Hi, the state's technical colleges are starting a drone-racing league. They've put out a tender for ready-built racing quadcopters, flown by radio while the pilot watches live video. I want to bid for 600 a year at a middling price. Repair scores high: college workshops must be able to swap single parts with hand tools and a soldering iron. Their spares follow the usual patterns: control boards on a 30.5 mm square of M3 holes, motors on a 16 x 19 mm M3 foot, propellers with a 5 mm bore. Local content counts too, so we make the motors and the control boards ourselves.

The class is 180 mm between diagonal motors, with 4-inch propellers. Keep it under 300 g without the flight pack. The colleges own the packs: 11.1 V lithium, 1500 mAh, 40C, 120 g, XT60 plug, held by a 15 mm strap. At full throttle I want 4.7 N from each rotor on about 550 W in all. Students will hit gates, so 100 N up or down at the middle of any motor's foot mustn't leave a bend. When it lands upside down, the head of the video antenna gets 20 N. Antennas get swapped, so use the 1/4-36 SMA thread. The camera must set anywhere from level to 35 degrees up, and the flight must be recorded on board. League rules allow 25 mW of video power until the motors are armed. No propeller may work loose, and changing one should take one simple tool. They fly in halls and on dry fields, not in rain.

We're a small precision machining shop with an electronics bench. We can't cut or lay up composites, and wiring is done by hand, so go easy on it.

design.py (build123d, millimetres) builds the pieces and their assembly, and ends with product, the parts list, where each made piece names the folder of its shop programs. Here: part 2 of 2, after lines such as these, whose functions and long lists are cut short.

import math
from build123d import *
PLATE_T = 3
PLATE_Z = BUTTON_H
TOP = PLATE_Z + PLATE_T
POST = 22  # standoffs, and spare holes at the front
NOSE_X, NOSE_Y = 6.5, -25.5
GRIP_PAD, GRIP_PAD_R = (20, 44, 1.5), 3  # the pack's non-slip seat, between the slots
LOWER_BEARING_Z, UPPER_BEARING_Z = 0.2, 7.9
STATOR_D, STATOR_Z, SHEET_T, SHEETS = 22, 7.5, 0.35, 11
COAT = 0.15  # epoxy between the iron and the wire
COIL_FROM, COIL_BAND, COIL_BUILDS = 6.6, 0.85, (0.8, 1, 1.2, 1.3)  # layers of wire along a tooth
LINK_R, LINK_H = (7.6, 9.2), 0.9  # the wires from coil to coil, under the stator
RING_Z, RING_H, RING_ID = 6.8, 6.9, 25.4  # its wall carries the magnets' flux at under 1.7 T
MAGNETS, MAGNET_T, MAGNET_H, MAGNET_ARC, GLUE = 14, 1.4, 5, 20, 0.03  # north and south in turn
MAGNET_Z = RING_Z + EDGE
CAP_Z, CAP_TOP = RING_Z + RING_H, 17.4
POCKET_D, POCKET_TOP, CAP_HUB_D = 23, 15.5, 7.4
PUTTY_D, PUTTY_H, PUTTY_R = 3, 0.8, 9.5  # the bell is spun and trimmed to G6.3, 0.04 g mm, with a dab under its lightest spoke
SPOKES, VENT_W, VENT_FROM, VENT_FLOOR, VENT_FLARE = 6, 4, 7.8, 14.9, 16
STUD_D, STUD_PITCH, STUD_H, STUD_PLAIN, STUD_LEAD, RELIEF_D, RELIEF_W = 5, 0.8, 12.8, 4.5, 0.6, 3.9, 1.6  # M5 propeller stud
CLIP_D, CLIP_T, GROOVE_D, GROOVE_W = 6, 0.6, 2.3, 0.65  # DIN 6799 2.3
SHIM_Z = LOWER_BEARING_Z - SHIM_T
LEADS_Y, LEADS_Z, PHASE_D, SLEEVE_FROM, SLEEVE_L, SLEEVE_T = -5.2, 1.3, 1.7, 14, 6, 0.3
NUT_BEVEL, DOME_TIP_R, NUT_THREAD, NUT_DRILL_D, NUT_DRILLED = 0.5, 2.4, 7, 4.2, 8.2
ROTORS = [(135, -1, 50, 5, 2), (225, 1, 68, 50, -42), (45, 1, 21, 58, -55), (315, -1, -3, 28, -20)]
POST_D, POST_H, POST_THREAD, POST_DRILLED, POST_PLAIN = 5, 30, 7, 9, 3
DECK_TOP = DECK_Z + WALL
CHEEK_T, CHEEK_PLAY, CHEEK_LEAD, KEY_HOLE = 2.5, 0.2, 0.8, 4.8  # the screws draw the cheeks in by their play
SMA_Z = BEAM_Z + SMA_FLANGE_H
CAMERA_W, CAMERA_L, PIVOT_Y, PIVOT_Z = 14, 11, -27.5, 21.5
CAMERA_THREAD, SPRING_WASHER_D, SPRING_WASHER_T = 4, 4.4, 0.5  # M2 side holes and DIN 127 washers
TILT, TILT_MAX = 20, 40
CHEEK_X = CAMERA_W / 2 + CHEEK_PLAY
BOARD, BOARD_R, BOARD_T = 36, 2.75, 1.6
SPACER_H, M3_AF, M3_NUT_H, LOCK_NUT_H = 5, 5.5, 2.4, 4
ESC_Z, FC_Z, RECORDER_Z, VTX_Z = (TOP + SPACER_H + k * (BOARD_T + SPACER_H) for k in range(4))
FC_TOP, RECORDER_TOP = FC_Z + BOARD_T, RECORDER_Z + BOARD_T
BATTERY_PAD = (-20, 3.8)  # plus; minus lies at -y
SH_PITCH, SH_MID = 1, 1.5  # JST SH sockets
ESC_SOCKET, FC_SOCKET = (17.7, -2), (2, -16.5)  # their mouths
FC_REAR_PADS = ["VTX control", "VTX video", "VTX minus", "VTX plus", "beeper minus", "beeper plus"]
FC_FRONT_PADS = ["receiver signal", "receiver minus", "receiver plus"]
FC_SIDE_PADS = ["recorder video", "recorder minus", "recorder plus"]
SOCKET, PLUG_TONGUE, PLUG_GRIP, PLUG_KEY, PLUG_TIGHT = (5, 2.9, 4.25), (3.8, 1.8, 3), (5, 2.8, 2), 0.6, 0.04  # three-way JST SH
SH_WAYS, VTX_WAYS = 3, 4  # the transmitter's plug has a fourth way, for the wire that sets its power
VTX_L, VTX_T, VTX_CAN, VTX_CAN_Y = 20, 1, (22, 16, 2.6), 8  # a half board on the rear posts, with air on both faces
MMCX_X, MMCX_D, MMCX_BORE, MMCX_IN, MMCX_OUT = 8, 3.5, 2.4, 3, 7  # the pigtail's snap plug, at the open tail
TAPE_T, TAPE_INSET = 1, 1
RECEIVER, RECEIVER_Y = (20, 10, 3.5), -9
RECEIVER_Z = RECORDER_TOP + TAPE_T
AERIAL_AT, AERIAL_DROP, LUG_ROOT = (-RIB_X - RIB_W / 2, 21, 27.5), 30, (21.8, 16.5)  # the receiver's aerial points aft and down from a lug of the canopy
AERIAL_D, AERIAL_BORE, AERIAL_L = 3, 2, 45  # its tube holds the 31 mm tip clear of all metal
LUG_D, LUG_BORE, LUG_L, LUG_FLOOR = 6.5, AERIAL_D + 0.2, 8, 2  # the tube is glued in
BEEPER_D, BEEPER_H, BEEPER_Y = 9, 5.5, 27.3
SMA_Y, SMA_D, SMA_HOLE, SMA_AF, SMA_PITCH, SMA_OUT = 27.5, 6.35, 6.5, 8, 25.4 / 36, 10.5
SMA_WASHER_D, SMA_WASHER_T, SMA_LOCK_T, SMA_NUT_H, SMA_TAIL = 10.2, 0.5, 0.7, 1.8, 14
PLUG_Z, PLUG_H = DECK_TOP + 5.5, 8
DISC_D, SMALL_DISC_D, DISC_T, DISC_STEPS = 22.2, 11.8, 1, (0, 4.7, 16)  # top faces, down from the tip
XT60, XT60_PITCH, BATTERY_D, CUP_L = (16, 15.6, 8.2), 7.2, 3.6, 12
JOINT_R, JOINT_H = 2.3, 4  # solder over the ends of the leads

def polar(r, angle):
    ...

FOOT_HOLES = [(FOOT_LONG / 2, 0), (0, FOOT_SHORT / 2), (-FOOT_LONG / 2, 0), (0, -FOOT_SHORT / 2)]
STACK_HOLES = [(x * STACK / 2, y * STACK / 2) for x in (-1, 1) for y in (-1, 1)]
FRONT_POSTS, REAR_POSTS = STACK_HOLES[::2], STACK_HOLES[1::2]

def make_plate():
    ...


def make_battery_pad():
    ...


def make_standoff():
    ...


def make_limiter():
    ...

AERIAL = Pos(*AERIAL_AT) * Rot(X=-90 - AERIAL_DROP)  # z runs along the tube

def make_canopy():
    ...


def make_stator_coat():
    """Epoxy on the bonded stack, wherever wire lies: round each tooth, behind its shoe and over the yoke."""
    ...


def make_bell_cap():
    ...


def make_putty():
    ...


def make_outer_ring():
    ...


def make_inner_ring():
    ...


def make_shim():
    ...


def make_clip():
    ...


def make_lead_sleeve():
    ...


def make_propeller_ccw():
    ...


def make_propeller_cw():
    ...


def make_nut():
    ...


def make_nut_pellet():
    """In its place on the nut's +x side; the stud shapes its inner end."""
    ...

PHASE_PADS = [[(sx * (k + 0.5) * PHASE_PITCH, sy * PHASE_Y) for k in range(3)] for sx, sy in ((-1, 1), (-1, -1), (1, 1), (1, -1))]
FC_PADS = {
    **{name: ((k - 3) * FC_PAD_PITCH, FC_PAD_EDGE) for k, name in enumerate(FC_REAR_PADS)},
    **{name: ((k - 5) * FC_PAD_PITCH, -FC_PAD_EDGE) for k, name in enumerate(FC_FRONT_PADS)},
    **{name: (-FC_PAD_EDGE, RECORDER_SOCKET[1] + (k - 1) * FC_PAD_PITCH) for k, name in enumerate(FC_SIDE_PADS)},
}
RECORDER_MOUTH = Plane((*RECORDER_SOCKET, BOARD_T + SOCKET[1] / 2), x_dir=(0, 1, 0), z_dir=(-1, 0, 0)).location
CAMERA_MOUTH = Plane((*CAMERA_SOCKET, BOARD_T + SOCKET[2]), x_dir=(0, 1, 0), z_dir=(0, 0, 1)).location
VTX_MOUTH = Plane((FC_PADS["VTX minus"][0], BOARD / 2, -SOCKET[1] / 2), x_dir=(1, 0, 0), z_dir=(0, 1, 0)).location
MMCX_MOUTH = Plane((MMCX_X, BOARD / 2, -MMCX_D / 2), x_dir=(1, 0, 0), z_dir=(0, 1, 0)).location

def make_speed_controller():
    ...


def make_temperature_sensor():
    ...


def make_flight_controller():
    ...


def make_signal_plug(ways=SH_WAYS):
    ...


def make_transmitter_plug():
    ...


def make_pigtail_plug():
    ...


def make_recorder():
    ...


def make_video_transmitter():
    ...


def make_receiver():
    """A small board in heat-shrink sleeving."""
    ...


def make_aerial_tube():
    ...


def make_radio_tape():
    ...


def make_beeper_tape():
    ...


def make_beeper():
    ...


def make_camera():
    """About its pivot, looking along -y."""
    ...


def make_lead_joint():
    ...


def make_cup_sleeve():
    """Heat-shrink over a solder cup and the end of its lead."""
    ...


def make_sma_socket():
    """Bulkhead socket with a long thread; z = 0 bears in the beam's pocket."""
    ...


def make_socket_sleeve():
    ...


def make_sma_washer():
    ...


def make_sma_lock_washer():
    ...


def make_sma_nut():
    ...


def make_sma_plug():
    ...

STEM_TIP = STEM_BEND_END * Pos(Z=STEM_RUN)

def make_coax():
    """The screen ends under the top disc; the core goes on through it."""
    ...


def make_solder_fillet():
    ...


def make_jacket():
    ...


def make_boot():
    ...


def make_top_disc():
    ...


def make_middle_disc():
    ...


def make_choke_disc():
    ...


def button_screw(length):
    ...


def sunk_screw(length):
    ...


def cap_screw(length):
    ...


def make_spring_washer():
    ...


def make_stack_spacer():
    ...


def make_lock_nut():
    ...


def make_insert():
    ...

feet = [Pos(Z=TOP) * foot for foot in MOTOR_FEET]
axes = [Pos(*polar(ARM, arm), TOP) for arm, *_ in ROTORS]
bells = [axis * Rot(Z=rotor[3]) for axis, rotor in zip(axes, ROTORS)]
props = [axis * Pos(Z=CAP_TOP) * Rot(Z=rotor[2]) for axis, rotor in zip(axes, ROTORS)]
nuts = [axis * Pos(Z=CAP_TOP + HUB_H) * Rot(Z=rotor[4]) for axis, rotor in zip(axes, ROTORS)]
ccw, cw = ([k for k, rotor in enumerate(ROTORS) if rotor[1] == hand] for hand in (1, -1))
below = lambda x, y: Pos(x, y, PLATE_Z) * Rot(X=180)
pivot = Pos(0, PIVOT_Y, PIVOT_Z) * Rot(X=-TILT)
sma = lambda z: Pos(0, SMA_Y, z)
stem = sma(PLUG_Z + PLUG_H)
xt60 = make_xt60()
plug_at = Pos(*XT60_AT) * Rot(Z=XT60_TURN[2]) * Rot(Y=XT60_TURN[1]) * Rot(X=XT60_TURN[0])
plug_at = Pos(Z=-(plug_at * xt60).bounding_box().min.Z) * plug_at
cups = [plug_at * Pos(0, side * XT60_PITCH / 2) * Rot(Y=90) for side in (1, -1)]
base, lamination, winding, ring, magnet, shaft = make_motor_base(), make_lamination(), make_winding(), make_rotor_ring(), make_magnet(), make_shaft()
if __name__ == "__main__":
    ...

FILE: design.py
    cap, nut, prop_ccw, prop_cw = make_bell_cap(), make_nut(), make_propeller_ccw(), make_propeller_cw()
    pellet = make_nut_pellet()
    outer_ring, inner_ring, shim, clip, lead_sleeve = make_outer_ring(), make_inner_ring(), make_shim(), make_clip(), make_lead_sleeve()
    standoff, insert, cup_sleeve, solder, lead_joint = make_standoff(), make_insert(), make_cup_sleeve(), make_solder_fillet(), make_lead_joint()
    m3x6, m3x12, m2x6, spring_washer = button_screw(6), button_screw(12), cap_screw(6), make_spring_washer()
    m3x8, m3x28, m3x35 = sunk_screw(8), sunk_screw(28), sunk_screw(35)
    spacer, stack_nut, limiter, coat, putty, signal_plug = make_stack_spacer(), make_lock_nut(), make_limiter(), make_stator_coat(), make_putty(), make_signal_plug()
    cheeks = [pivot * Rot(Y=side * 90) * Pos(Z=CHEEK_X + CHEEK_T) for side in (-1, 1)]
    recorder_mouth, camera_mouth = (Pos(Z=RECORDER_Z) * mouth for mouth in (RECORDER_MOUTH, CAMERA_MOUTH))
    vtx_mouth, mmcx_mouth = (Pos(Z=VTX_Z) * mouth for mouth in (VTX_MOUTH, MMCX_MOUTH))

    assembly = Compound(children=[
        Pos(Z=PLATE_Z) * make_plate(),  # Plate-1
        Pos(Z=PLATE_Z - GRIP_PAD[2]) * make_battery_pad(),  # Battery pad-1
        Pos() * make_canopy(),  # Canopy-1
        *[Pos(side * POST, POST, TOP) * standoff for side in (-1, 1)],  # Standoff
        *[below(side * POST, POST) * m3x8 for side in (-1, 1)],  # Standoff screw
        *[Pos(side * POST, POST, TOP + POST_H) * limiter for side in (-1, 1)],  # Deck sleeve
        *[Pos(side * POST, POST, DECK_TOP) * m3x12 for side in (-1, 1)],  # Deck screw
        *[Pos(side * NOSE_X, NOSE_Y, TOP) * Rot(X=180) * insert for side in (-1, 1)],  # Nose insert
        *[below(side * NOSE_X, NOSE_Y) * m3x8 for side in (-1, 1)],  # Nose screw
        *[foot * base for foot in feet],  # Motor base
        *[foot * Pos(*hole, -PLATE_T) * Rot(X=180) * m3x6 for foot in feet for hole in FOOT_HOLES],  # Motor screw
        *[foot * Pos(Z=STATOR_Z + k * SHEET_T) * lamination for foot in feet for k in range(SHEETS)],  # Lamination
        *[foot * Pos(Z=STATOR_Z) * coat for foot in feet],  # Stator coat
        *[foot * Pos(Z=STATOR_Z) * winding for foot in feet],  # Stator winding
        *[foot * Pos(SLEEVE_FROM, LEADS_Y, LEADS_Z) * lead_sleeve for foot in feet],  # Lead sleeve
        *[foot * Pos(Z=z) * outer_ring for foot in feet for z in (LOWER_BEARING_Z, UPPER_BEARING_Z)],  # Bearing outer ring
        *[bell * Pos(Z=z) * inner_ring for bell in bells for z in (LOWER_BEARING_Z, UPPER_BEARING_Z)],  # Bearing inner ring
        *[bell * shaft for bell in bells],  # Shaft
        *[bell * Pos(Z=SHIM_Z) * shim for bell in bells],  # Shim
        *[bell * Pos(Z=SHIM_Z - CLIP_T) * clip for bell in bells],  # Shaft clip
        *[bell * Pos(Z=RING_Z) * ring for bell in bells],  # Rotor ring
        *[bell * Pos(Z=MAGNET_Z) * Rot(Z=k * 360 / MAGNETS - MAGNET_ARC / 2) * magnet for bell in bells for k in range(MAGNETS)],  # Magnet
        *[bell * Pos(*polar(PUTTY_R, 180 / SPOKES), POCKET_TOP) * putty for bell in bells],  # Balancing putty
        *[bells[k] * cap for k in ccw],  # Bell cap right
        *[bells[k] * cap for k in cw],  # Bell cap left
        *[props[k] * prop_ccw for k in ccw],  # Propeller CCW
        *[props[k] * prop_cw for k in cw],  # Propeller CW
        *[nuts[k] * nut for k in ccw],  # Nut right
        *[nuts[k] * nut for k in cw],  # Nut left
        *[place * Rot(Z=turn) * pellet for place in nuts for turn in (0, 180)],  # Nut pellet
        *[below(*hole) * m3x28 for hole in FRONT_POSTS],  # Stack screw
        *[below(*hole) * m3x35 for hole in REAR_POSTS],  # Long stack screw
        *[Pos(*hole, z - SPACER_H) * spacer for z in (ESC_Z, FC_Z, RECORDER_Z) for hole in STACK_HOLES],  # Stack spacer
        *[Pos(*hole, VTX_Z - SPACER_H) * spacer for hole in REAR_POSTS],  # Stack spacer
        *[Pos(*hole, RECORDER_TOP) * stack_nut for hole in FRONT_POSTS],  # Stack nut
        *[Pos(*hole, VTX_Z + VTX_T) * stack_nut for hole in REAR_POSTS],  # Stack nut
        Pos(Z=ESC_Z) * make_speed_controller(),  # Speed controller-1
        Pos(Z=ESC_Z + BOARD_T) * make_temperature_sensor(),  # Temperature sensor-1
        Pos(Z=FC_Z) * make_flight_controller(),  # Flight controller-1
        Pos(Z=RECORDER_Z) * make_recorder(),  # Recorder-1
        Pos(Z=VTX_Z) * make_video_transmitter(),  # Video transmitter-1
        recorder_mouth * signal_plug,  # Signal plug-1
        vtx_mouth * make_transmitter_plug(),  # Transmitter plug-1
        camera_mouth * signal_plug,  # Camera plug-1
        mmcx_mouth * make_pigtail_plug(),  # Pigtail plug-1
        Pos(0, RECEIVER_Y, RECORDER_TOP) * make_radio_tape(),  # Radio tape-1
        Pos(0, RECEIVER_Y, RECEIVER_Z) * make_receiver(),  # Receiver-1
        AERIAL * Pos(Z=LUG_FLOOR) * make_aerial_tube(),  # Aerial tube-1
        Pos(0, BEEPER_Y, TOP) * make_beeper_tape(),  # Beeper tape-1
        Pos(0, BEEPER_Y, TOP + TAPE_T) * make_beeper(),  # Beeper-1
        pivot * make_camera(),  # Camera-1
        *[cheek * spring_washer for cheek in cheeks],  # Camera washer
        *[cheek * Pos(Z=SPRING_WASHER_T) * m2x6 for cheek in cheeks],  # Camera screw
        sma(SMA_Z) * make_sma_socket(),  # SMA socket-1
        sma(SMA_Z - SMA_TAIL) * make_socket_sleeve(),  # Socket sleeve-1
        sma(DECK_TOP) * make_sma_washer(),  # SMA washer-1
        sma(DECK_TOP + SMA_WASHER_T) * make_sma_lock_washer(),  # SMA lock washer-1
        sma(DECK_TOP + SMA_WASHER_T + SMA_LOCK_T) * make_sma_nut(),  # SMA nut-1
        sma(PLUG_Z) * Rot(Z=10) * make_sma_plug(),  # SMA plug-1
        stem * make_coax(),  # Coax stem-1
        stem * make_boot(),  # Stem boot-1
        stem * make_jacket(),  # Stem jacket-1
        stem * STEM_TIP * Pos(Z=-DISC_STEPS[0] - DISC_T) * make_top_disc(),  # Top disc-1
        stem * STEM_TIP * Pos(Z=-DISC_STEPS[1] - DISC_T) * make_middle_disc(),  # Middle disc-1
        stem * STEM_TIP * Pos(Z=-DISC_STEPS[2] - DISC_T) * make_choke_disc(),  # Choke disc-1
        *[stem * STEM_TIP * Pos(Z=-step - DISC_T) * solder for step in DISC_STEPS],  # Solder fillet
        *[Pos(BATTERY_PAD[0], side * BATTERY_PAD[1], ESC_Z + BOARD_T) * lead_joint for side in (1, -1)],  # Lead joint
        plug_at * xt60,  # Battery plug-1
        cups[0] * cup_sleeve,  # Plus sleeve-1
        cups[1] * cup_sleeve,  # Minus sleeve-1
    ])

    def copies(name, count, motor=0):
        """The names of one motor's copies of a piece, or of all copies."""
        return [f"{name}-{motor * count + k + 1}" for k in range(count)]

    def handed(k, anticlockwise, clockwise):
        return f"{anticlockwise}-{ccw.index(k) + 1}" if k in ccw else f"{clockwise}-{cw.index(k) + 1}"

    def cable(d, colour, *points, start=None, end=None, first="frame"):
        """A lead through the points; it leaves and arrives along start and end."""
        points = [Vector(p) for p in points]
        ways = [(b - a).normalized() for a, b in zip(points, points[1:])]
        ways = [Vector(start or ways[0]), *(a + b for a, b in zip(ways, ways[1:])), Vector(end or ways[-1])]
        rounded = lambda v: [round(c, 2) for c in v]
        return {"d": d, "finish": f"{colour} plastic", "through": [["frame" if k else first, rounded(p), rounded(w.normalized())] for k, (p, w) in enumerate(zip(points, ways))]}

    def phase_lead(k, strand):
        """From the winding out through the base's window and along the arm to its pad; strand is -1, 0 or 1."""
        on_arm = lambda x, y, z: (feet[k] * Pos(x, y, z)).position
        sx, sy = (math.copysign(1, c) for c in tuple(feet[k].position)[:2])
        lane, outer, lying = strand * PHASE_D, round(strand * sx * sy), PHASE_D / 2 + 0.05
        pad_x, pad_y = PHASE_PADS[k][1 + outer]
        way = [on_arm(7, LEADS_Y + lane, STATOR_Z - COAT - COIL_BUILDS[0] - LINK_H), on_arm(SLEEVE_FROM - 1.5, LEADS_Y + lane, LEADS_Z + 0.2),
               on_arm(SLEEVE_FROM + SLEEVE_L, LEADS_Y + lane, LEADS_Z), on_arm(38, lane - 1.5, lying)]
        if sy < 0:  # between the canopy's foot and the stack's post
            way += [on_arm(55, lane - sx * 1.5, lying + 0.5), (sx * (15.6 + 0.2 * outer), -20.7 + 0.4 * outer, TOP + 3.1 + 1.9 * outer), (pad_x + sx * (2.8 - 0.3 * outer), -19.3 + 0.3 * outer, ESC_Z + 2)]
        else:  # behind the standoff
            way += [(sx * 25, 29.3 - 1.8 * outer, TOP + lying), (sx * (15 + outer), 25 - 1.6 * outer, TOP + 2.5), (pad_x + sx * 2.6, 20.2, ESC_Z + 1.4)]
        return cable(PHASE_D, "black", *way, (pad_x, pad_y, ESC_Z + BOARD_T + PHASE_D / 2), end=(-sx * 0.6, -sy, 0))

    def battery_lead(side, colour, *between):
        cup = cups[side < 0]
        return cable(BATTERY_D, colour, (BATTERY_PAD[0] - JOINT_R + 0.3, side * BATTERY_PAD[1], ESC_Z + BOARD_T + BATTERY_D / 2), *between,
                     (cup * Pos(Z=CUP_L)).position, (cup * Pos(Z=3)).position, start=(-1, 0, 0))

    def harness_wire(k, colour):
        """From the speed controller's socket round the front post to the flight controller's."""
        out, low, high = (k - 2.5) * SH_PITCH, ESC_Z + BOARD_T + SH_MID, FC_Z - SH_MID
        return cable(0.8, colour, (ESC_SOCKET[0], ESC_SOCKET[1] + out, low), (22 + out * 0.25, ESC_SOCKET[1] - 4.8 + out * 0.8, low + out * 0.75),
                     (19.6, -18.3, low + 1 + out * 0.85), (9, -21 - out * 0.3, high + 0.3 + out * 0.85), (FC_SOCKET[0] - out, FC_SOCKET[1], high), start=(1, 0, 0), end=(0, 1, 0))

    pad = lambda name: Vector(*FC_PADS[name], FC_TOP + 0.4)
    colours = {"plus": "red", "minus": "black", "video": "yellow", "signal": "white", "control": "green"}

    on = lambda place, *point: (place * Pos(*point)).position
    way_of = lambda place, v: tuple(on(place, *v) - place.position)
    up, down = [0, 0, 1], [0, 0, -1]

    def signal_wire(name, far, *between, end=None):
        return cable(0.8, colours[name.split()[1]], pad(name), *(pad(name) + Vector(step) for step in between), far, end=end)

    def plug_lead(names, mouth, *between):
        """Wires from the flight controller, in a loop that lets their plug come out."""
        return [signal_wire(name, on(mouth, (k - (len(names) - 1) / 2) * SH_PITCH, 0, PLUG_GRIP[2]), *between, end=way_of(mouth, down)) for k, name in enumerate(names)]

    # Rails: pack 11.1 V, 60 A (3S 1500 mAh 40C, XT60, 14 AWG) -> speed controller, four bridges of 30 A -> three 20 AWG leads to each motor.
    # Pack voltage, 1 A, and four throttle signals: speed controller <-> harness <-> flight controller, which carries the gyro and the voltage divider.
    # Pack voltage, 0.3 A: flight controller -> video transmitter -> pigtail -> antenna. 5 V, 2 A, from the flight controller's converter -> recorder
    # (which feeds the camera) and beeper. 4.7 V, 0.2 A, through one diode from that converter and one from USB -> receiver, processor, gyro and display.
    # Over the control wire, from its processor's serial port, the flight controller keeps the transmitter at 25 mW until the motors are armed.
    # The stop is the radio's arming switch or the loss of its signal; the plug is the main switch.
    # The speed controller reads the temperature sensor on its board and cuts the power back when it runs hot.
    # The flight pack and its strap are not fitted; the pack is the payload. It has no fuse: the beeper and the display warn of a low pack.
    # The harness ends in JST SH plugs that lie in the two controllers' sockets; these two plugs are left out
    cables = [
        *[phase_lead(k, strand) for k in range(4) for strand in (-1, 0, 1)],
        battery_lead(1, "red", (-34, -2, 17.5)),
        battery_lead(-1, "black", (-34, -6.5, 15.5)),
        *[harness_wire(k, colour) for k, colour in enumerate(("blue", "purple", "green", "white", "black", "red"))],
        *plug_lead(FC_REAR_PADS[:VTX_WAYS], vtx_mouth, (0.3, 4.2, 1.5), (0.7, 7.2, 6.2)),
        *[signal_wire(name, (FC_PADS[name][0] - 3, BEEPER_Y - 2.5, TOP + TAPE_T + BEEPER_H), (-0.5, 4, 0), (-2, 7.5, -4)) for name in FC_REAR_PADS[VTX_WAYS:]],
        *[signal_wire(name, (FC_PADS[name][0] + 1, RECEIVER_Y - RECEIVER[1] / 2, RECEIVER_Z + 1.5), (-2, -2.4, 2), (-2, -3, 6.5)) for name in FC_FRONT_PADS],
        *plug_lead(FC_SIDE_PADS, recorder_mouth, (-2.5, 0, 1.2), (-4.8, 0, 4.6)),
        # The camera's cable has a loop under the hood: it is plugged in with the canopy held 40 mm up
        cable(1.2, "grey", on(pivot, 0, CAMERA_L / 2, 1), (4.2, -17.5, 20), (9.6, -18.8, 21.4), (11, -20.8, 26.5), (8, -18.8, 31.3), (1.5, -16, 32.5), (-1, -10.5, 33.3),
              (3, -6.5, 34.5), (9.3, -6.6, 35), on(camera_mouth, 0, 0, PLUG_GRIP[2]), start=way_of(pivot, (0, 1, 0)), end=down, first="camera"),
        cable(1.37, "black", (0, SMA_Y, SMA_Z - SMA_TAIL), (2.5, SMA_Y + 2.5, 16.5), (7.5, SMA_Y + 6, 18.5), (8.5, SMA_Y + 5, 25), on(mmcx_mouth, 0, 0, MMCX_OUT), start=down, end=(0, -1, 0)),
        # The aerial's coax; the last 31 mm, in the tube, are bared
        cable(1.13, "grey", (1.5 - RECEIVER[0] / 2, RECEIVER_Y + RECEIVER[1] / 2, RECEIVER_Z + RECEIVER[2] / 2), (-9.2, 6, 27.5), (AERIAL_AT[0], 17, 28.5),
              on(AERIAL, 0, 0, 0), on(AERIAL, 0, 0, LUG_L), on(AERIAL, 0, 0, LUG_FLOOR + AERIAL_L - 1), start=(0, 1, 0)),
    ]

    put = lambda names, way, travel: {"put": names if isinstance(names, list) else [names], "from": [round(c, 4) for c in way], "travel": travel}
    caps = [handed(k, "Bell cap right", "Bell cap left") for k in range(4)]
    propellers = [handed(k, "Propeller CCW", "Propeller CW") for k in range(4)]
    prop_nuts = [handed(k, "Nut right", "Nut left") for k in range(4)]
    bodies, joins, order = {"frame": ["Plate-1"]}, [], []
    for k in range(4):
        n, sheets, magnets = k + 1, copies("Lamination", SHEETS, k), copies("Magnet", MAGNETS, k)
        outer, inner = copies("Bearing outer ring", 2, k), copies("Bearing inner ring", 2, k)
        bodies[f"rotor {n}"] = [caps[k], f"Shaft-{n}", f"Rotor ring-{n}", *magnets, *inner, f"Balancing putty-{n}", f"Shim-{n}", f"Shaft clip-{n}", propellers[k], prop_nuts[k], *copies("Nut pellet", 2, k)]
        joins += [
            *[[lower, upper, "glue"] for lower, upper in zip(sheets, sheets[1:])],  # the strip's bonding varnish, baked in a jig whose keys lie in the slots
            *[[sheet, f"Motor base-{n}", "glue"] for sheet in sheets], [f"Stator coat-{n}", sheets[-1], "glue"], [f"Stator winding-{n}", f"Stator coat-{n}", "tie"],
            *[[seat, f"Motor base-{n}", "press"] for seat in outer],
            *[[seat, f"Shaft-{n}", "press"] for seat in inner],  # a push fit that a hand undoes; the balls keep the rings in place
            [f"Shaft-{n}", caps[k], "press"], [f"Rotor ring-{n}", caps[k], "press"], *[[piece, f"Rotor ring-{n}", "glue"] for piece in magnets],
            [f"Balancing putty-{n}", caps[k], "glue"], [f"Shaft clip-{n}", f"Shaft-{n}", "snap"],
            *[[piece, prop_nuts[k], "press"] for piece in copies("Nut pellet", 2, k)],
            *[[piece, f"Motor base-{n}", "glue"] for piece in copies("Motor screw", 4, k)],  # thread lock
        ]
        order += [
            {"group": f"stator {n}", "steps": [{"put": sheets[:1]}, *[put(sheet, up, 5) for sheet in sheets[1:]],
                                               {"put": [f"Stator coat-{n}"], "in_place": "poured"}, {"put": [f"Stator winding-{n}"], "in_place": "wound"}]},
            {"group": f"bell {n}", "steps": [{"put": [caps[k]]}, put(f"Shaft-{n}", down, 10), put(f"Rotor ring-{n}", down, 20), put(magnets, down, 20),
                                             put(f"Balancing putty-{n}", down, 15)]},  # on the balancing machine
            {"group": f"motor {n}", "steps": [
                {"put": [f"Motor base-{n}"]}, put([outer[1], inner[1]], up, 6), put(f"@stator {n}", up, 10),
                put(f"@bell {n}", up, 20),  # a tube through the empty lower seat backs the upper bearing's inner ring
                put([outer[0], inner[0]], down, 6),  # the punch bears on both rings; a collet holds the base's skirt, and the stud stands on a stop
                put(f"Shim-{n}", down, 4), put(f"Shaft clip-{n}", way_of(bells[k], (-1, 0, 0)), 20)]},
            {"group": f"nut {n}", "steps": [{"put": [prop_nuts[k]]},
                                            *[put(piece, way_of(nuts[k], (side, 0, 0)), 5) for piece, side in zip(copies("Nut pellet", 2, k), (1, -1))]]},
        ]
    bodies["camera"] = ["Camera-1", *copies("Camera screw", 2)]
    stem_way, discs = way_of(STEM_TIP, up), ["Top disc-1", "Middle disc-1", "Choke disc-1"]
    joins += [
        *[[piece, "Canopy-1", "press"] for piece in copies("Nose insert", 2) + copies("Deck sleeve", 2)],  # knurled and melted in
        ["Aerial tube-1", "Canopy-1", "glue"], ["Battery pad-1", "Plate-1", "glue"],
        ["Signal plug-1", "Recorder-1", "press"], ["Camera plug-1", "Recorder-1", "press"],
        ["Transmitter plug-1", "Video transmitter-1", "press"], ["Pigtail plug-1", "Video transmitter-1", "press"],
        *[[f"{piece}-{n}", f"{into}-{n}", "glue"] for n in (1, 2) for piece, into in (("Standoff screw", "Standoff"), ("Deck screw", "Standoff"), ("Nose screw", "Nose insert"))],  # thread lock
        ["Radio tape-1", "Recorder-1", "glue"], ["Receiver-1", "Radio tape-1", "glue"],
        ["Beeper tape-1", "Plate-1", "glue"], ["Beeper-1", "Beeper tape-1", "glue"],
        ["Coax stem-1", "SMA plug-1", "solder"],
        *[[disc, "Coax stem-1", "solder"] for disc in discs], *[[piece, "Coax stem-1", "solder"] for piece in copies("Solder fillet", 3)],
        # The sleeves go on loose and are shrunk tight with hot air
        ["Socket sleeve-1", "SMA socket-1", "press"], ["Stem boot-1", "Coax stem-1", "press"], ["Stem jacket-1", "Coax stem-1", "press"],
        ["Plus sleeve-1", "Battery plug-1", "press"], ["Minus sleeve-1", "Battery plug-1", "press"],
        *[[piece, "Speed controller-1", "solder"] for piece in copies("Lead joint", 2)],
        ["Temperature sensor-1", "Speed controller-1", "solder"],
    ]
    order += [
        # Each camera screw comes with its washer captive under the head
        *[{"group": f"camera screw {n}", "steps": [{"put": [f"Camera screw-{n}"]}, put(f"Camera washer-{n}", (-side, 0, 0), 8)]} for n, side in ((1, -1), (2, 1))],
        {"group": "canopy", "steps": [
            {"put": ["Canopy-1"]}, put(copies("Nose insert", 2) + copies("Deck sleeve", 2), down, 8),
            {"put": ["Camera-1"], "path": [[round(c, 3) for c in way_of(pivot, (0, 22, 0))], [0, 0, -30]]},
            put("@camera screw 1", (-1, 0, 0), 15), put("@camera screw 2", (1, 0, 0), 15),
            put("SMA socket-1", down, 20), put("Socket sleeve-1", down, 12), put("SMA washer-1", up, 15), put("SMA lock washer-1", up, 15), put("SMA nut-1", up, 15)]},
        {"group": "antenna", "steps": [
            {"put": ["Coax stem-1"]}, put("SMA plug-1", down, 10), {"put": ["Stem boot-1"], "along": "Coax stem-1"}, put("Stem jacket-1", stem_way, 45),
            *[put(disc, stem_way, 20) for disc in discs[::-1]], {"put": copies("Solder fillet", 3), "in_place": "poured"}]},
        {"group": "speed controller", "steps": [{"put": ["Speed controller-1"]}, put("Temperature sensor-1", up, 5)]},
        {"group": "battery lead", "steps": [{"put": ["Battery plug-1"]}, put(["Plus sleeve-1", "Minus sleeve-1"], way_of(plug_at, (1, 0, 0)), 8)]},
        {"put": ["Plate-1"]},
        put([f"@motor {n}" for n in (1, 2, 3, 4)], up, 10), put(copies("Motor screw", 16), down, 10),
        put(copies("Lead sleeve", 4), up, 20),  # slid along the motors' leads before these are soldered
        put(copies("Stack screw", 2) + copies("Long stack screw", 2), down, 37), put(copies("Stack spacer", 4), up, 34),
        put("@speed controller", up, 29), put("@battery lead", (-1, 0, 0), 60),
        put(copies("Lead joint", 2), up, 10),  # melted onto the pads with an iron
        put(copies("Stack spacer", 4, 1), up, 27), put("Flight controller-1", up, 25), put(copies("Stack spacer", 4, 2), up, 22), put("Recorder-1", up, 17),
        put(copies("Stack spacer", 2, 6), up, 15), put("Video transmitter-1", up, 12), put(copies("Stack nut", 4), up, 10),
        put("Signal plug-1", way_of(recorder_mouth, up), 4), put("Transmitter plug-1", way_of(vtx_mouth, up), 4),
        put(["Radio tape-1", "Beeper tape-1"], up, 30), put(["Receiver-1", "Beeper-1"], up, 30),
        put(copies("Standoff", 2), up, 10), put(copies("Standoff screw", 2), down, 12),
        put("Camera plug-1", up, 4), put("@canopy", up, 40), put(copies("Deck screw", 2), up, 15), put(copies("Nose screw", 2), down, 10),
        put("Pigtail plug-1", way_of(mmcx_mouth, up), 4), put("Aerial tube-1", way_of(AERIAL, up), AERIAL_L), put("@antenna", up, 10), put("Battery pad-1", down, 10),
        put(propellers, up, 15), put([f"@nut {n}" for n in (1, 2, 3, 4)], up, 10),
    ]

    def thread(male, d, pitch, start, end):
        return {"male": male, "d": d, "pitch": pitch, "from": list(start), "to": list(end)}

    # The pieces named left have left-hand threads, which their programs cut; these lists give no hand
    stud_thread = [thread(True, STUD_D, STUD_PITCH, (0, 0, CAP_TOP + STUD_H), (0, 0, CAP_TOP + STUD_PLAIN + RELIEF_W))]
    nut_thread = [thread(False, STUD_D, STUD_PITCH, (0, 0, 0), (0, 0, NUT_THREAD))]
    black_screw = lambda size: {"bought": size, "finish": "blackened steel"}
    m3 = lambda start, end: thread(False, 3, 0.5, (0, 0, start), (0, 0, end))
    gold = lambda name, grams, *threads: {"bought": name, "material": "brass C360", "finish": "brass", "grams": grams, **({"threads": list(threads)} if threads else {})}
    shrink = lambda name, colour: {"bought": f"heat-shrink sleeve {name}", "material": "rubber", "finish": f"{colour} plastic"}
    foam_tape = lambda size: {"bought": f"double-sided foam tape {size}", "material": "foam", "finish": "black plastic"}
    aluminium, bearing, turquoise = "aluminium 6061-T6", "ball bearing MR83ZZ 3 x 8 x 3", "#00d2e6 plastic"
    spin = lambda *turns: {f"rotor {k + 1}": 360 * turn * ROTORS[k][1] for k, turn in enumerate(turns)}

    product = {
        "name": "180 mm FPV racing quadcopter",
        "yearly": 600,
        "pieces": {
            "Plate": {"folder": "plate", "material": "aluminium 7075-T6", "finish": "#1e1e20 anodised"},
            "Battery pad": {"folder": "battery_pad", "material": "rubber CR", "finish": "black rubber"},  # self-adhesive sheet
            "Canopy": {"folder": "canopy", "material": "PA12", "finish": "#0878dc plastic"},
            "Standoff": {"folder": "standoff", "material": aluminium, "finish": "#a01818 anodised", "threads": [m3(0, POST_THREAD), m3(POST_H, POST_H - POST_THREAD)]},
            "Motor base": {"folder": "motor_base", "material": aluminium, "finish": "#1c1c1e anodised"},
            "Lamination": {"folder": "lamination", "material": "electrical steel M270-35A", "finish": "steel"},
            "Rotor ring": {"folder": "rotor_ring", "material": "mild steel S235", "finish": "#1c1c1e paint"},
            "Shaft": {"folder": "shaft", "material": "stainless steel 420", "finish": "steel"},
            "Bell cap right": {"folder": "bell_cap_right", "material": "aluminium 7075-T6", "finish": "#1c1c1e anodised", "threads": stud_thread},
            "Bell cap left": {"folder": "bell_cap_left", "material": "aluminium 7075-T6", "finish": "#1c1c1e anodised", "threads": stud_thread},
            "Propeller CCW": {"folder": "propeller_ccw", "material": "PC", "finish": turquoise},
            "Propeller CW": {"folder": "propeller_cw", "material": "PC", "finish": turquoise},
            "Nut right": {"folder": "nut_right", "material": aluminium, "finish": "aluminium", "threads": nut_thread},
            "Nut left": {"folder": "nut_left", "material": aluminium, "finish": "#1c1c1e anodised", "threads": nut_thread},
            "Speed controller": {"folder": "speed_controller", "material": "FR4", "finish": "black plastic"},
            "Flight controller": {"folder": "flight_controller", "material": "FR4", "finish": "white plastic"},
            "Top disc": {"folder": "top_disc", "material": "FR4", "finish": "#e05a5a plastic"},
            "Middle disc": {"folder": "middle_disc", "material": "FR4", "finish": "#e05a5a plastic"},
            "Choke disc": {"folder": "choke_disc", "material": "FR4", "finish": "#e05a5a plastic"},
            "Stator winding": {"bought": "enamelled copper wire 0.45 mm, three-phase motor winding 2204, 14 turns a tooth in delta, 2300 rpm/V, 11.1 V", "material": "copper", "finish": "copper", "grams": 3.5},
            "Stator coat": {"bought": "insulating epoxy resin, coated 0.15 mm thick", "material": "resin", "finish": "#3c6e50 plastic", "grams": 0.2},
            "Balancing putty": {"bought": "epoxy balancing putty", "finish": "#3c64b4 plastic", "grams": 0.01},
            "Magnet": {"bought": "neodymium arc magnet N48H 4.4 x 5 x 1.4", "finish": "chrome", "grams": 0.22},
            "Bearing outer ring": {"bought": bearing, "material": "bearing steel 100Cr6", "finish": "steel", "grams": 0.45},
            "Bearing inner ring": {"bought": bearing, "material": "bearing steel 100Cr6", "finish": "steel", "grams": 0.2},
            "Shim": {"bought": "brass shim washer 3 x 4.5 x 0.3", "material": "brass C260", "finish": "brass"},
            "Shaft clip": {"bought": "DIN6799 2.3"},
            "Nut pellet": {"bought": "nylon pellet 1.5 x 2.3", "material": "PA6", "finish": "white plastic"},
            "Lead sleeve": shrink("4 x 6", "black"),
            "Motor screw": black_screw("ISO7380 M3x6"),
            "Nose screw": black_screw("ISO10642 M3x8"),
            "Standoff screw": black_screw("ISO10642 M3x8"),
            "Deck screw": black_screw("ISO7380 M3x12"),
            "Deck sleeve": {"bought": "flanged compression limiter for M3, knurled, 3.2 x 4.5 x 7", "material": "brass C360", "finish": "brass"},
            "Stack screw": black_screw("ISO10642 M3x28"),

            "Long stack screw": black_screw("ISO10642 M3x35"),
            "Camera screw": black_screw("ISO4762 M2x6"),
            "Camera washer": {"bought": "spring washer DIN 127 M2, captive on its screw", "material": "spring steel", "finish": "blackened steel"},
            "Nose insert": {"bought": "INSERT M3x4"},
            "Stack spacer": {"bought": "nylon hexagon spacer 3.2 x 5.5 x 5", "material": "PA6", "finish": "white plastic", "grams": 0.1},
            "Stack nut": {"bought": "ISO10511 M3", "finish": "zinc steel"},
            "Recorder": {"bought": "1080p recorder module 36 x 36 with card slot, 5 V 2 W", "finish": "#d2281e plastic", "grams": 8},
            "Camera": {"bought": "FPV camera 800 TVL, 14 mm, 3.3 V 0.4 W", "finish": "#1a1616 plastic", "grams": 4,
                       "threads": [thread(False, 2, 0.4, (side * CAMERA_W / 2, 0, 0), (side * (CAMERA_W / 2 - CAMERA_THREAD), 0, 0)) for side in (-1, 1)]},
            "Video transmitter": {"bought": "video transmitter 5.8 GHz, 48 channels, with serial control input, 36 x 20 with two M3 holes, 7 to 24 V 3 W", "finish": "#d2cdcd plastic", "grams": 6},
            "Receiver": {"bought": "radio receiver 2.4 GHz with coax aerial, 8 channels, 5 V 0.2 W", "finish": "#5a5060 plastic", "grams": 2},
            "Aerial tube": {"bought": "aerial tube 3 x 2 x 45, closed at one end", "material": "PA6", "finish": "black plastic"},
            "Signal plug": {"bought": "JST SH plug, 3 ways", "material": "PA6", "finish": "white plastic"},
            "Transmitter plug": {"bought": "JST SH plug, 4 ways", "material": "PA6", "finish": "white plastic"},
            "Camera plug": {"bought": "keyed plug of the camera's cable", "material": "PA6", "finish": "black plastic"},
            "Pigtail plug": gold("MMCX plug of the pigtail", 0.4),
            "Beeper": {"bought": "beeper 9 x 5.5, 5 V 0.15 W", "finish": "black plastic", "grams": 0.8},
            "Radio tape": foam_tape("18 x 10 x 1"),
            "Beeper tape": foam_tape("9 x 1"),
            "SMA socket": gold("SMA bulkhead socket with pigtail", 3, thread(True, SMA_D, SMA_PITCH, (0, 0, DECK_TOP + SMA_OUT - SMA_Z), (0, 0, 1))),
            "SMA washer": gold("SMA washer 6.5 x 10.2", 0.2),
            "SMA lock washer": gold("SMA toothed lock washer", 0.2),
            "SMA nut": gold("SMA nut 1/4-36", 0.35, thread(False, SMA_D, SMA_PITCH, (0, 0, 0), (0, 0, SMA_NUT_H))),
            "SMA plug": gold("SMA plug for RG402", 2, thread(False, SMA_D, SMA_PITCH, (0, 0, 0), (0, 0, DECK_TOP + SMA_OUT - PLUG_Z))),
            "Coax stem": {"bought": "semi-rigid coax RG402, 60 mm", "material": "copper", "finish": "zinc steel", "grams": 2.6},
            "Socket sleeve": shrink("4.8 x 9", "black"),
            "Stem boot": shrink("4.8 x 15", "#962820"),
            "Stem jacket": shrink("4 x 23", "#dc2832"),
            "Solder fillet": {"bought": "tin solder", "finish": "chrome", "grams": 0.1},
            "Lead joint": {"bought": "tin solder", "finish": "chrome", "grams": 0.25},
            "Temperature sensor": {"bought": "thermistor 10 kohm, 2 x 1.25 x 0.8", "finish": "#d2cdcd plastic", "grams": 0.01},
            "Battery plug": {"bought": "XT60 plug, male, 60 A", "material": "PA6", "finish": "#f0c350 plastic", "grams": 3.5},
            "Plus sleeve": shrink("5 x 13", "#b43228"),
            "Minus sleeve": shrink("5 x 13", "black"),
        },
        "bodies": bodies,
        "joins": joins,
        "joints": [
            *[{"name": f"rotor {k + 1}", "type": "hinge", "on": "frame", "moves": f"rotor {k + 1}", "at": list(axes[k].position + Vector(0, 0, STATOR_Z)), "axis": up} for k in range(4)],
            {"name": "camera tilt", "type": "hinge", "on": "frame", "moves": "camera", "at": [0, PIVOT_Y, PIVOT_Z], "axis": [-1, 0, 0],
             "range": [-TILT, TILT_MAX - TILT], "holds_by": ["Camera-1", "Canopy-1"]},
        ],
        "stops": [{"joint": "camera tilt", "at": end, "between": ["Camera-1", "Canopy-1"]} for end in (-TILT, TILT_MAX - TILT)],
        # 4.15 mN m/A at 10 A and at 15 A; 2300 rpm/V at 11.1 V
        "drives": [{"joint": f"rotor {n}", "by": [f"Stator winding-{n}", f"Rotor ring-{n}"], "rated": 0.04, "peak": 0.06, "speed": 2300 * 11.1 * 6} for n in (1, 2, 3, 4)],
        "tools": [{"on": "Plate-1", "at": [0, 0, PLATE_Z], "payload_kg": 0.12}],
        "balances": True,
        "cables": cables,
        "order": order,
        "show": [
            {"move": {"camera tilt": -TILT}, "seconds": 0.7},
            {"move": {"camera tilt": TILT_MAX - TILT}, "seconds": 1},
            {"move": {**spin(1, 1, 1, 1), "camera tilt": 0}, "seconds": 1.3},
            {"move": spin(7, 7, 7, 7), "seconds": 2, "steady": True},
            {"move": spin(11, 9, 9, 11), "seconds": 1, "steady": True},  # yaw: one diagonal outruns the other
        ],
        # At full throttle a rotor turns 21,000 rpm on 12.5 A and lifts 4.7 N. Upside down, the aircraft lands on the antenna's head.
        "spec": {"grams": 240, "volts": 11.1, "watts": 550, "mates": [["SMA socket-1", "1/4-36"]],
                 "loads": [*[{"on": f"Motor base-{n}", "newtons": 4.7, "way": up} for n in (1, 2, 3, 4)],
                           {"on": "SMA socket-1", "newtons": 20, "way": down, "at": [round(c, 1) for c in (stem * STEM_TIP).position]}]},
    }
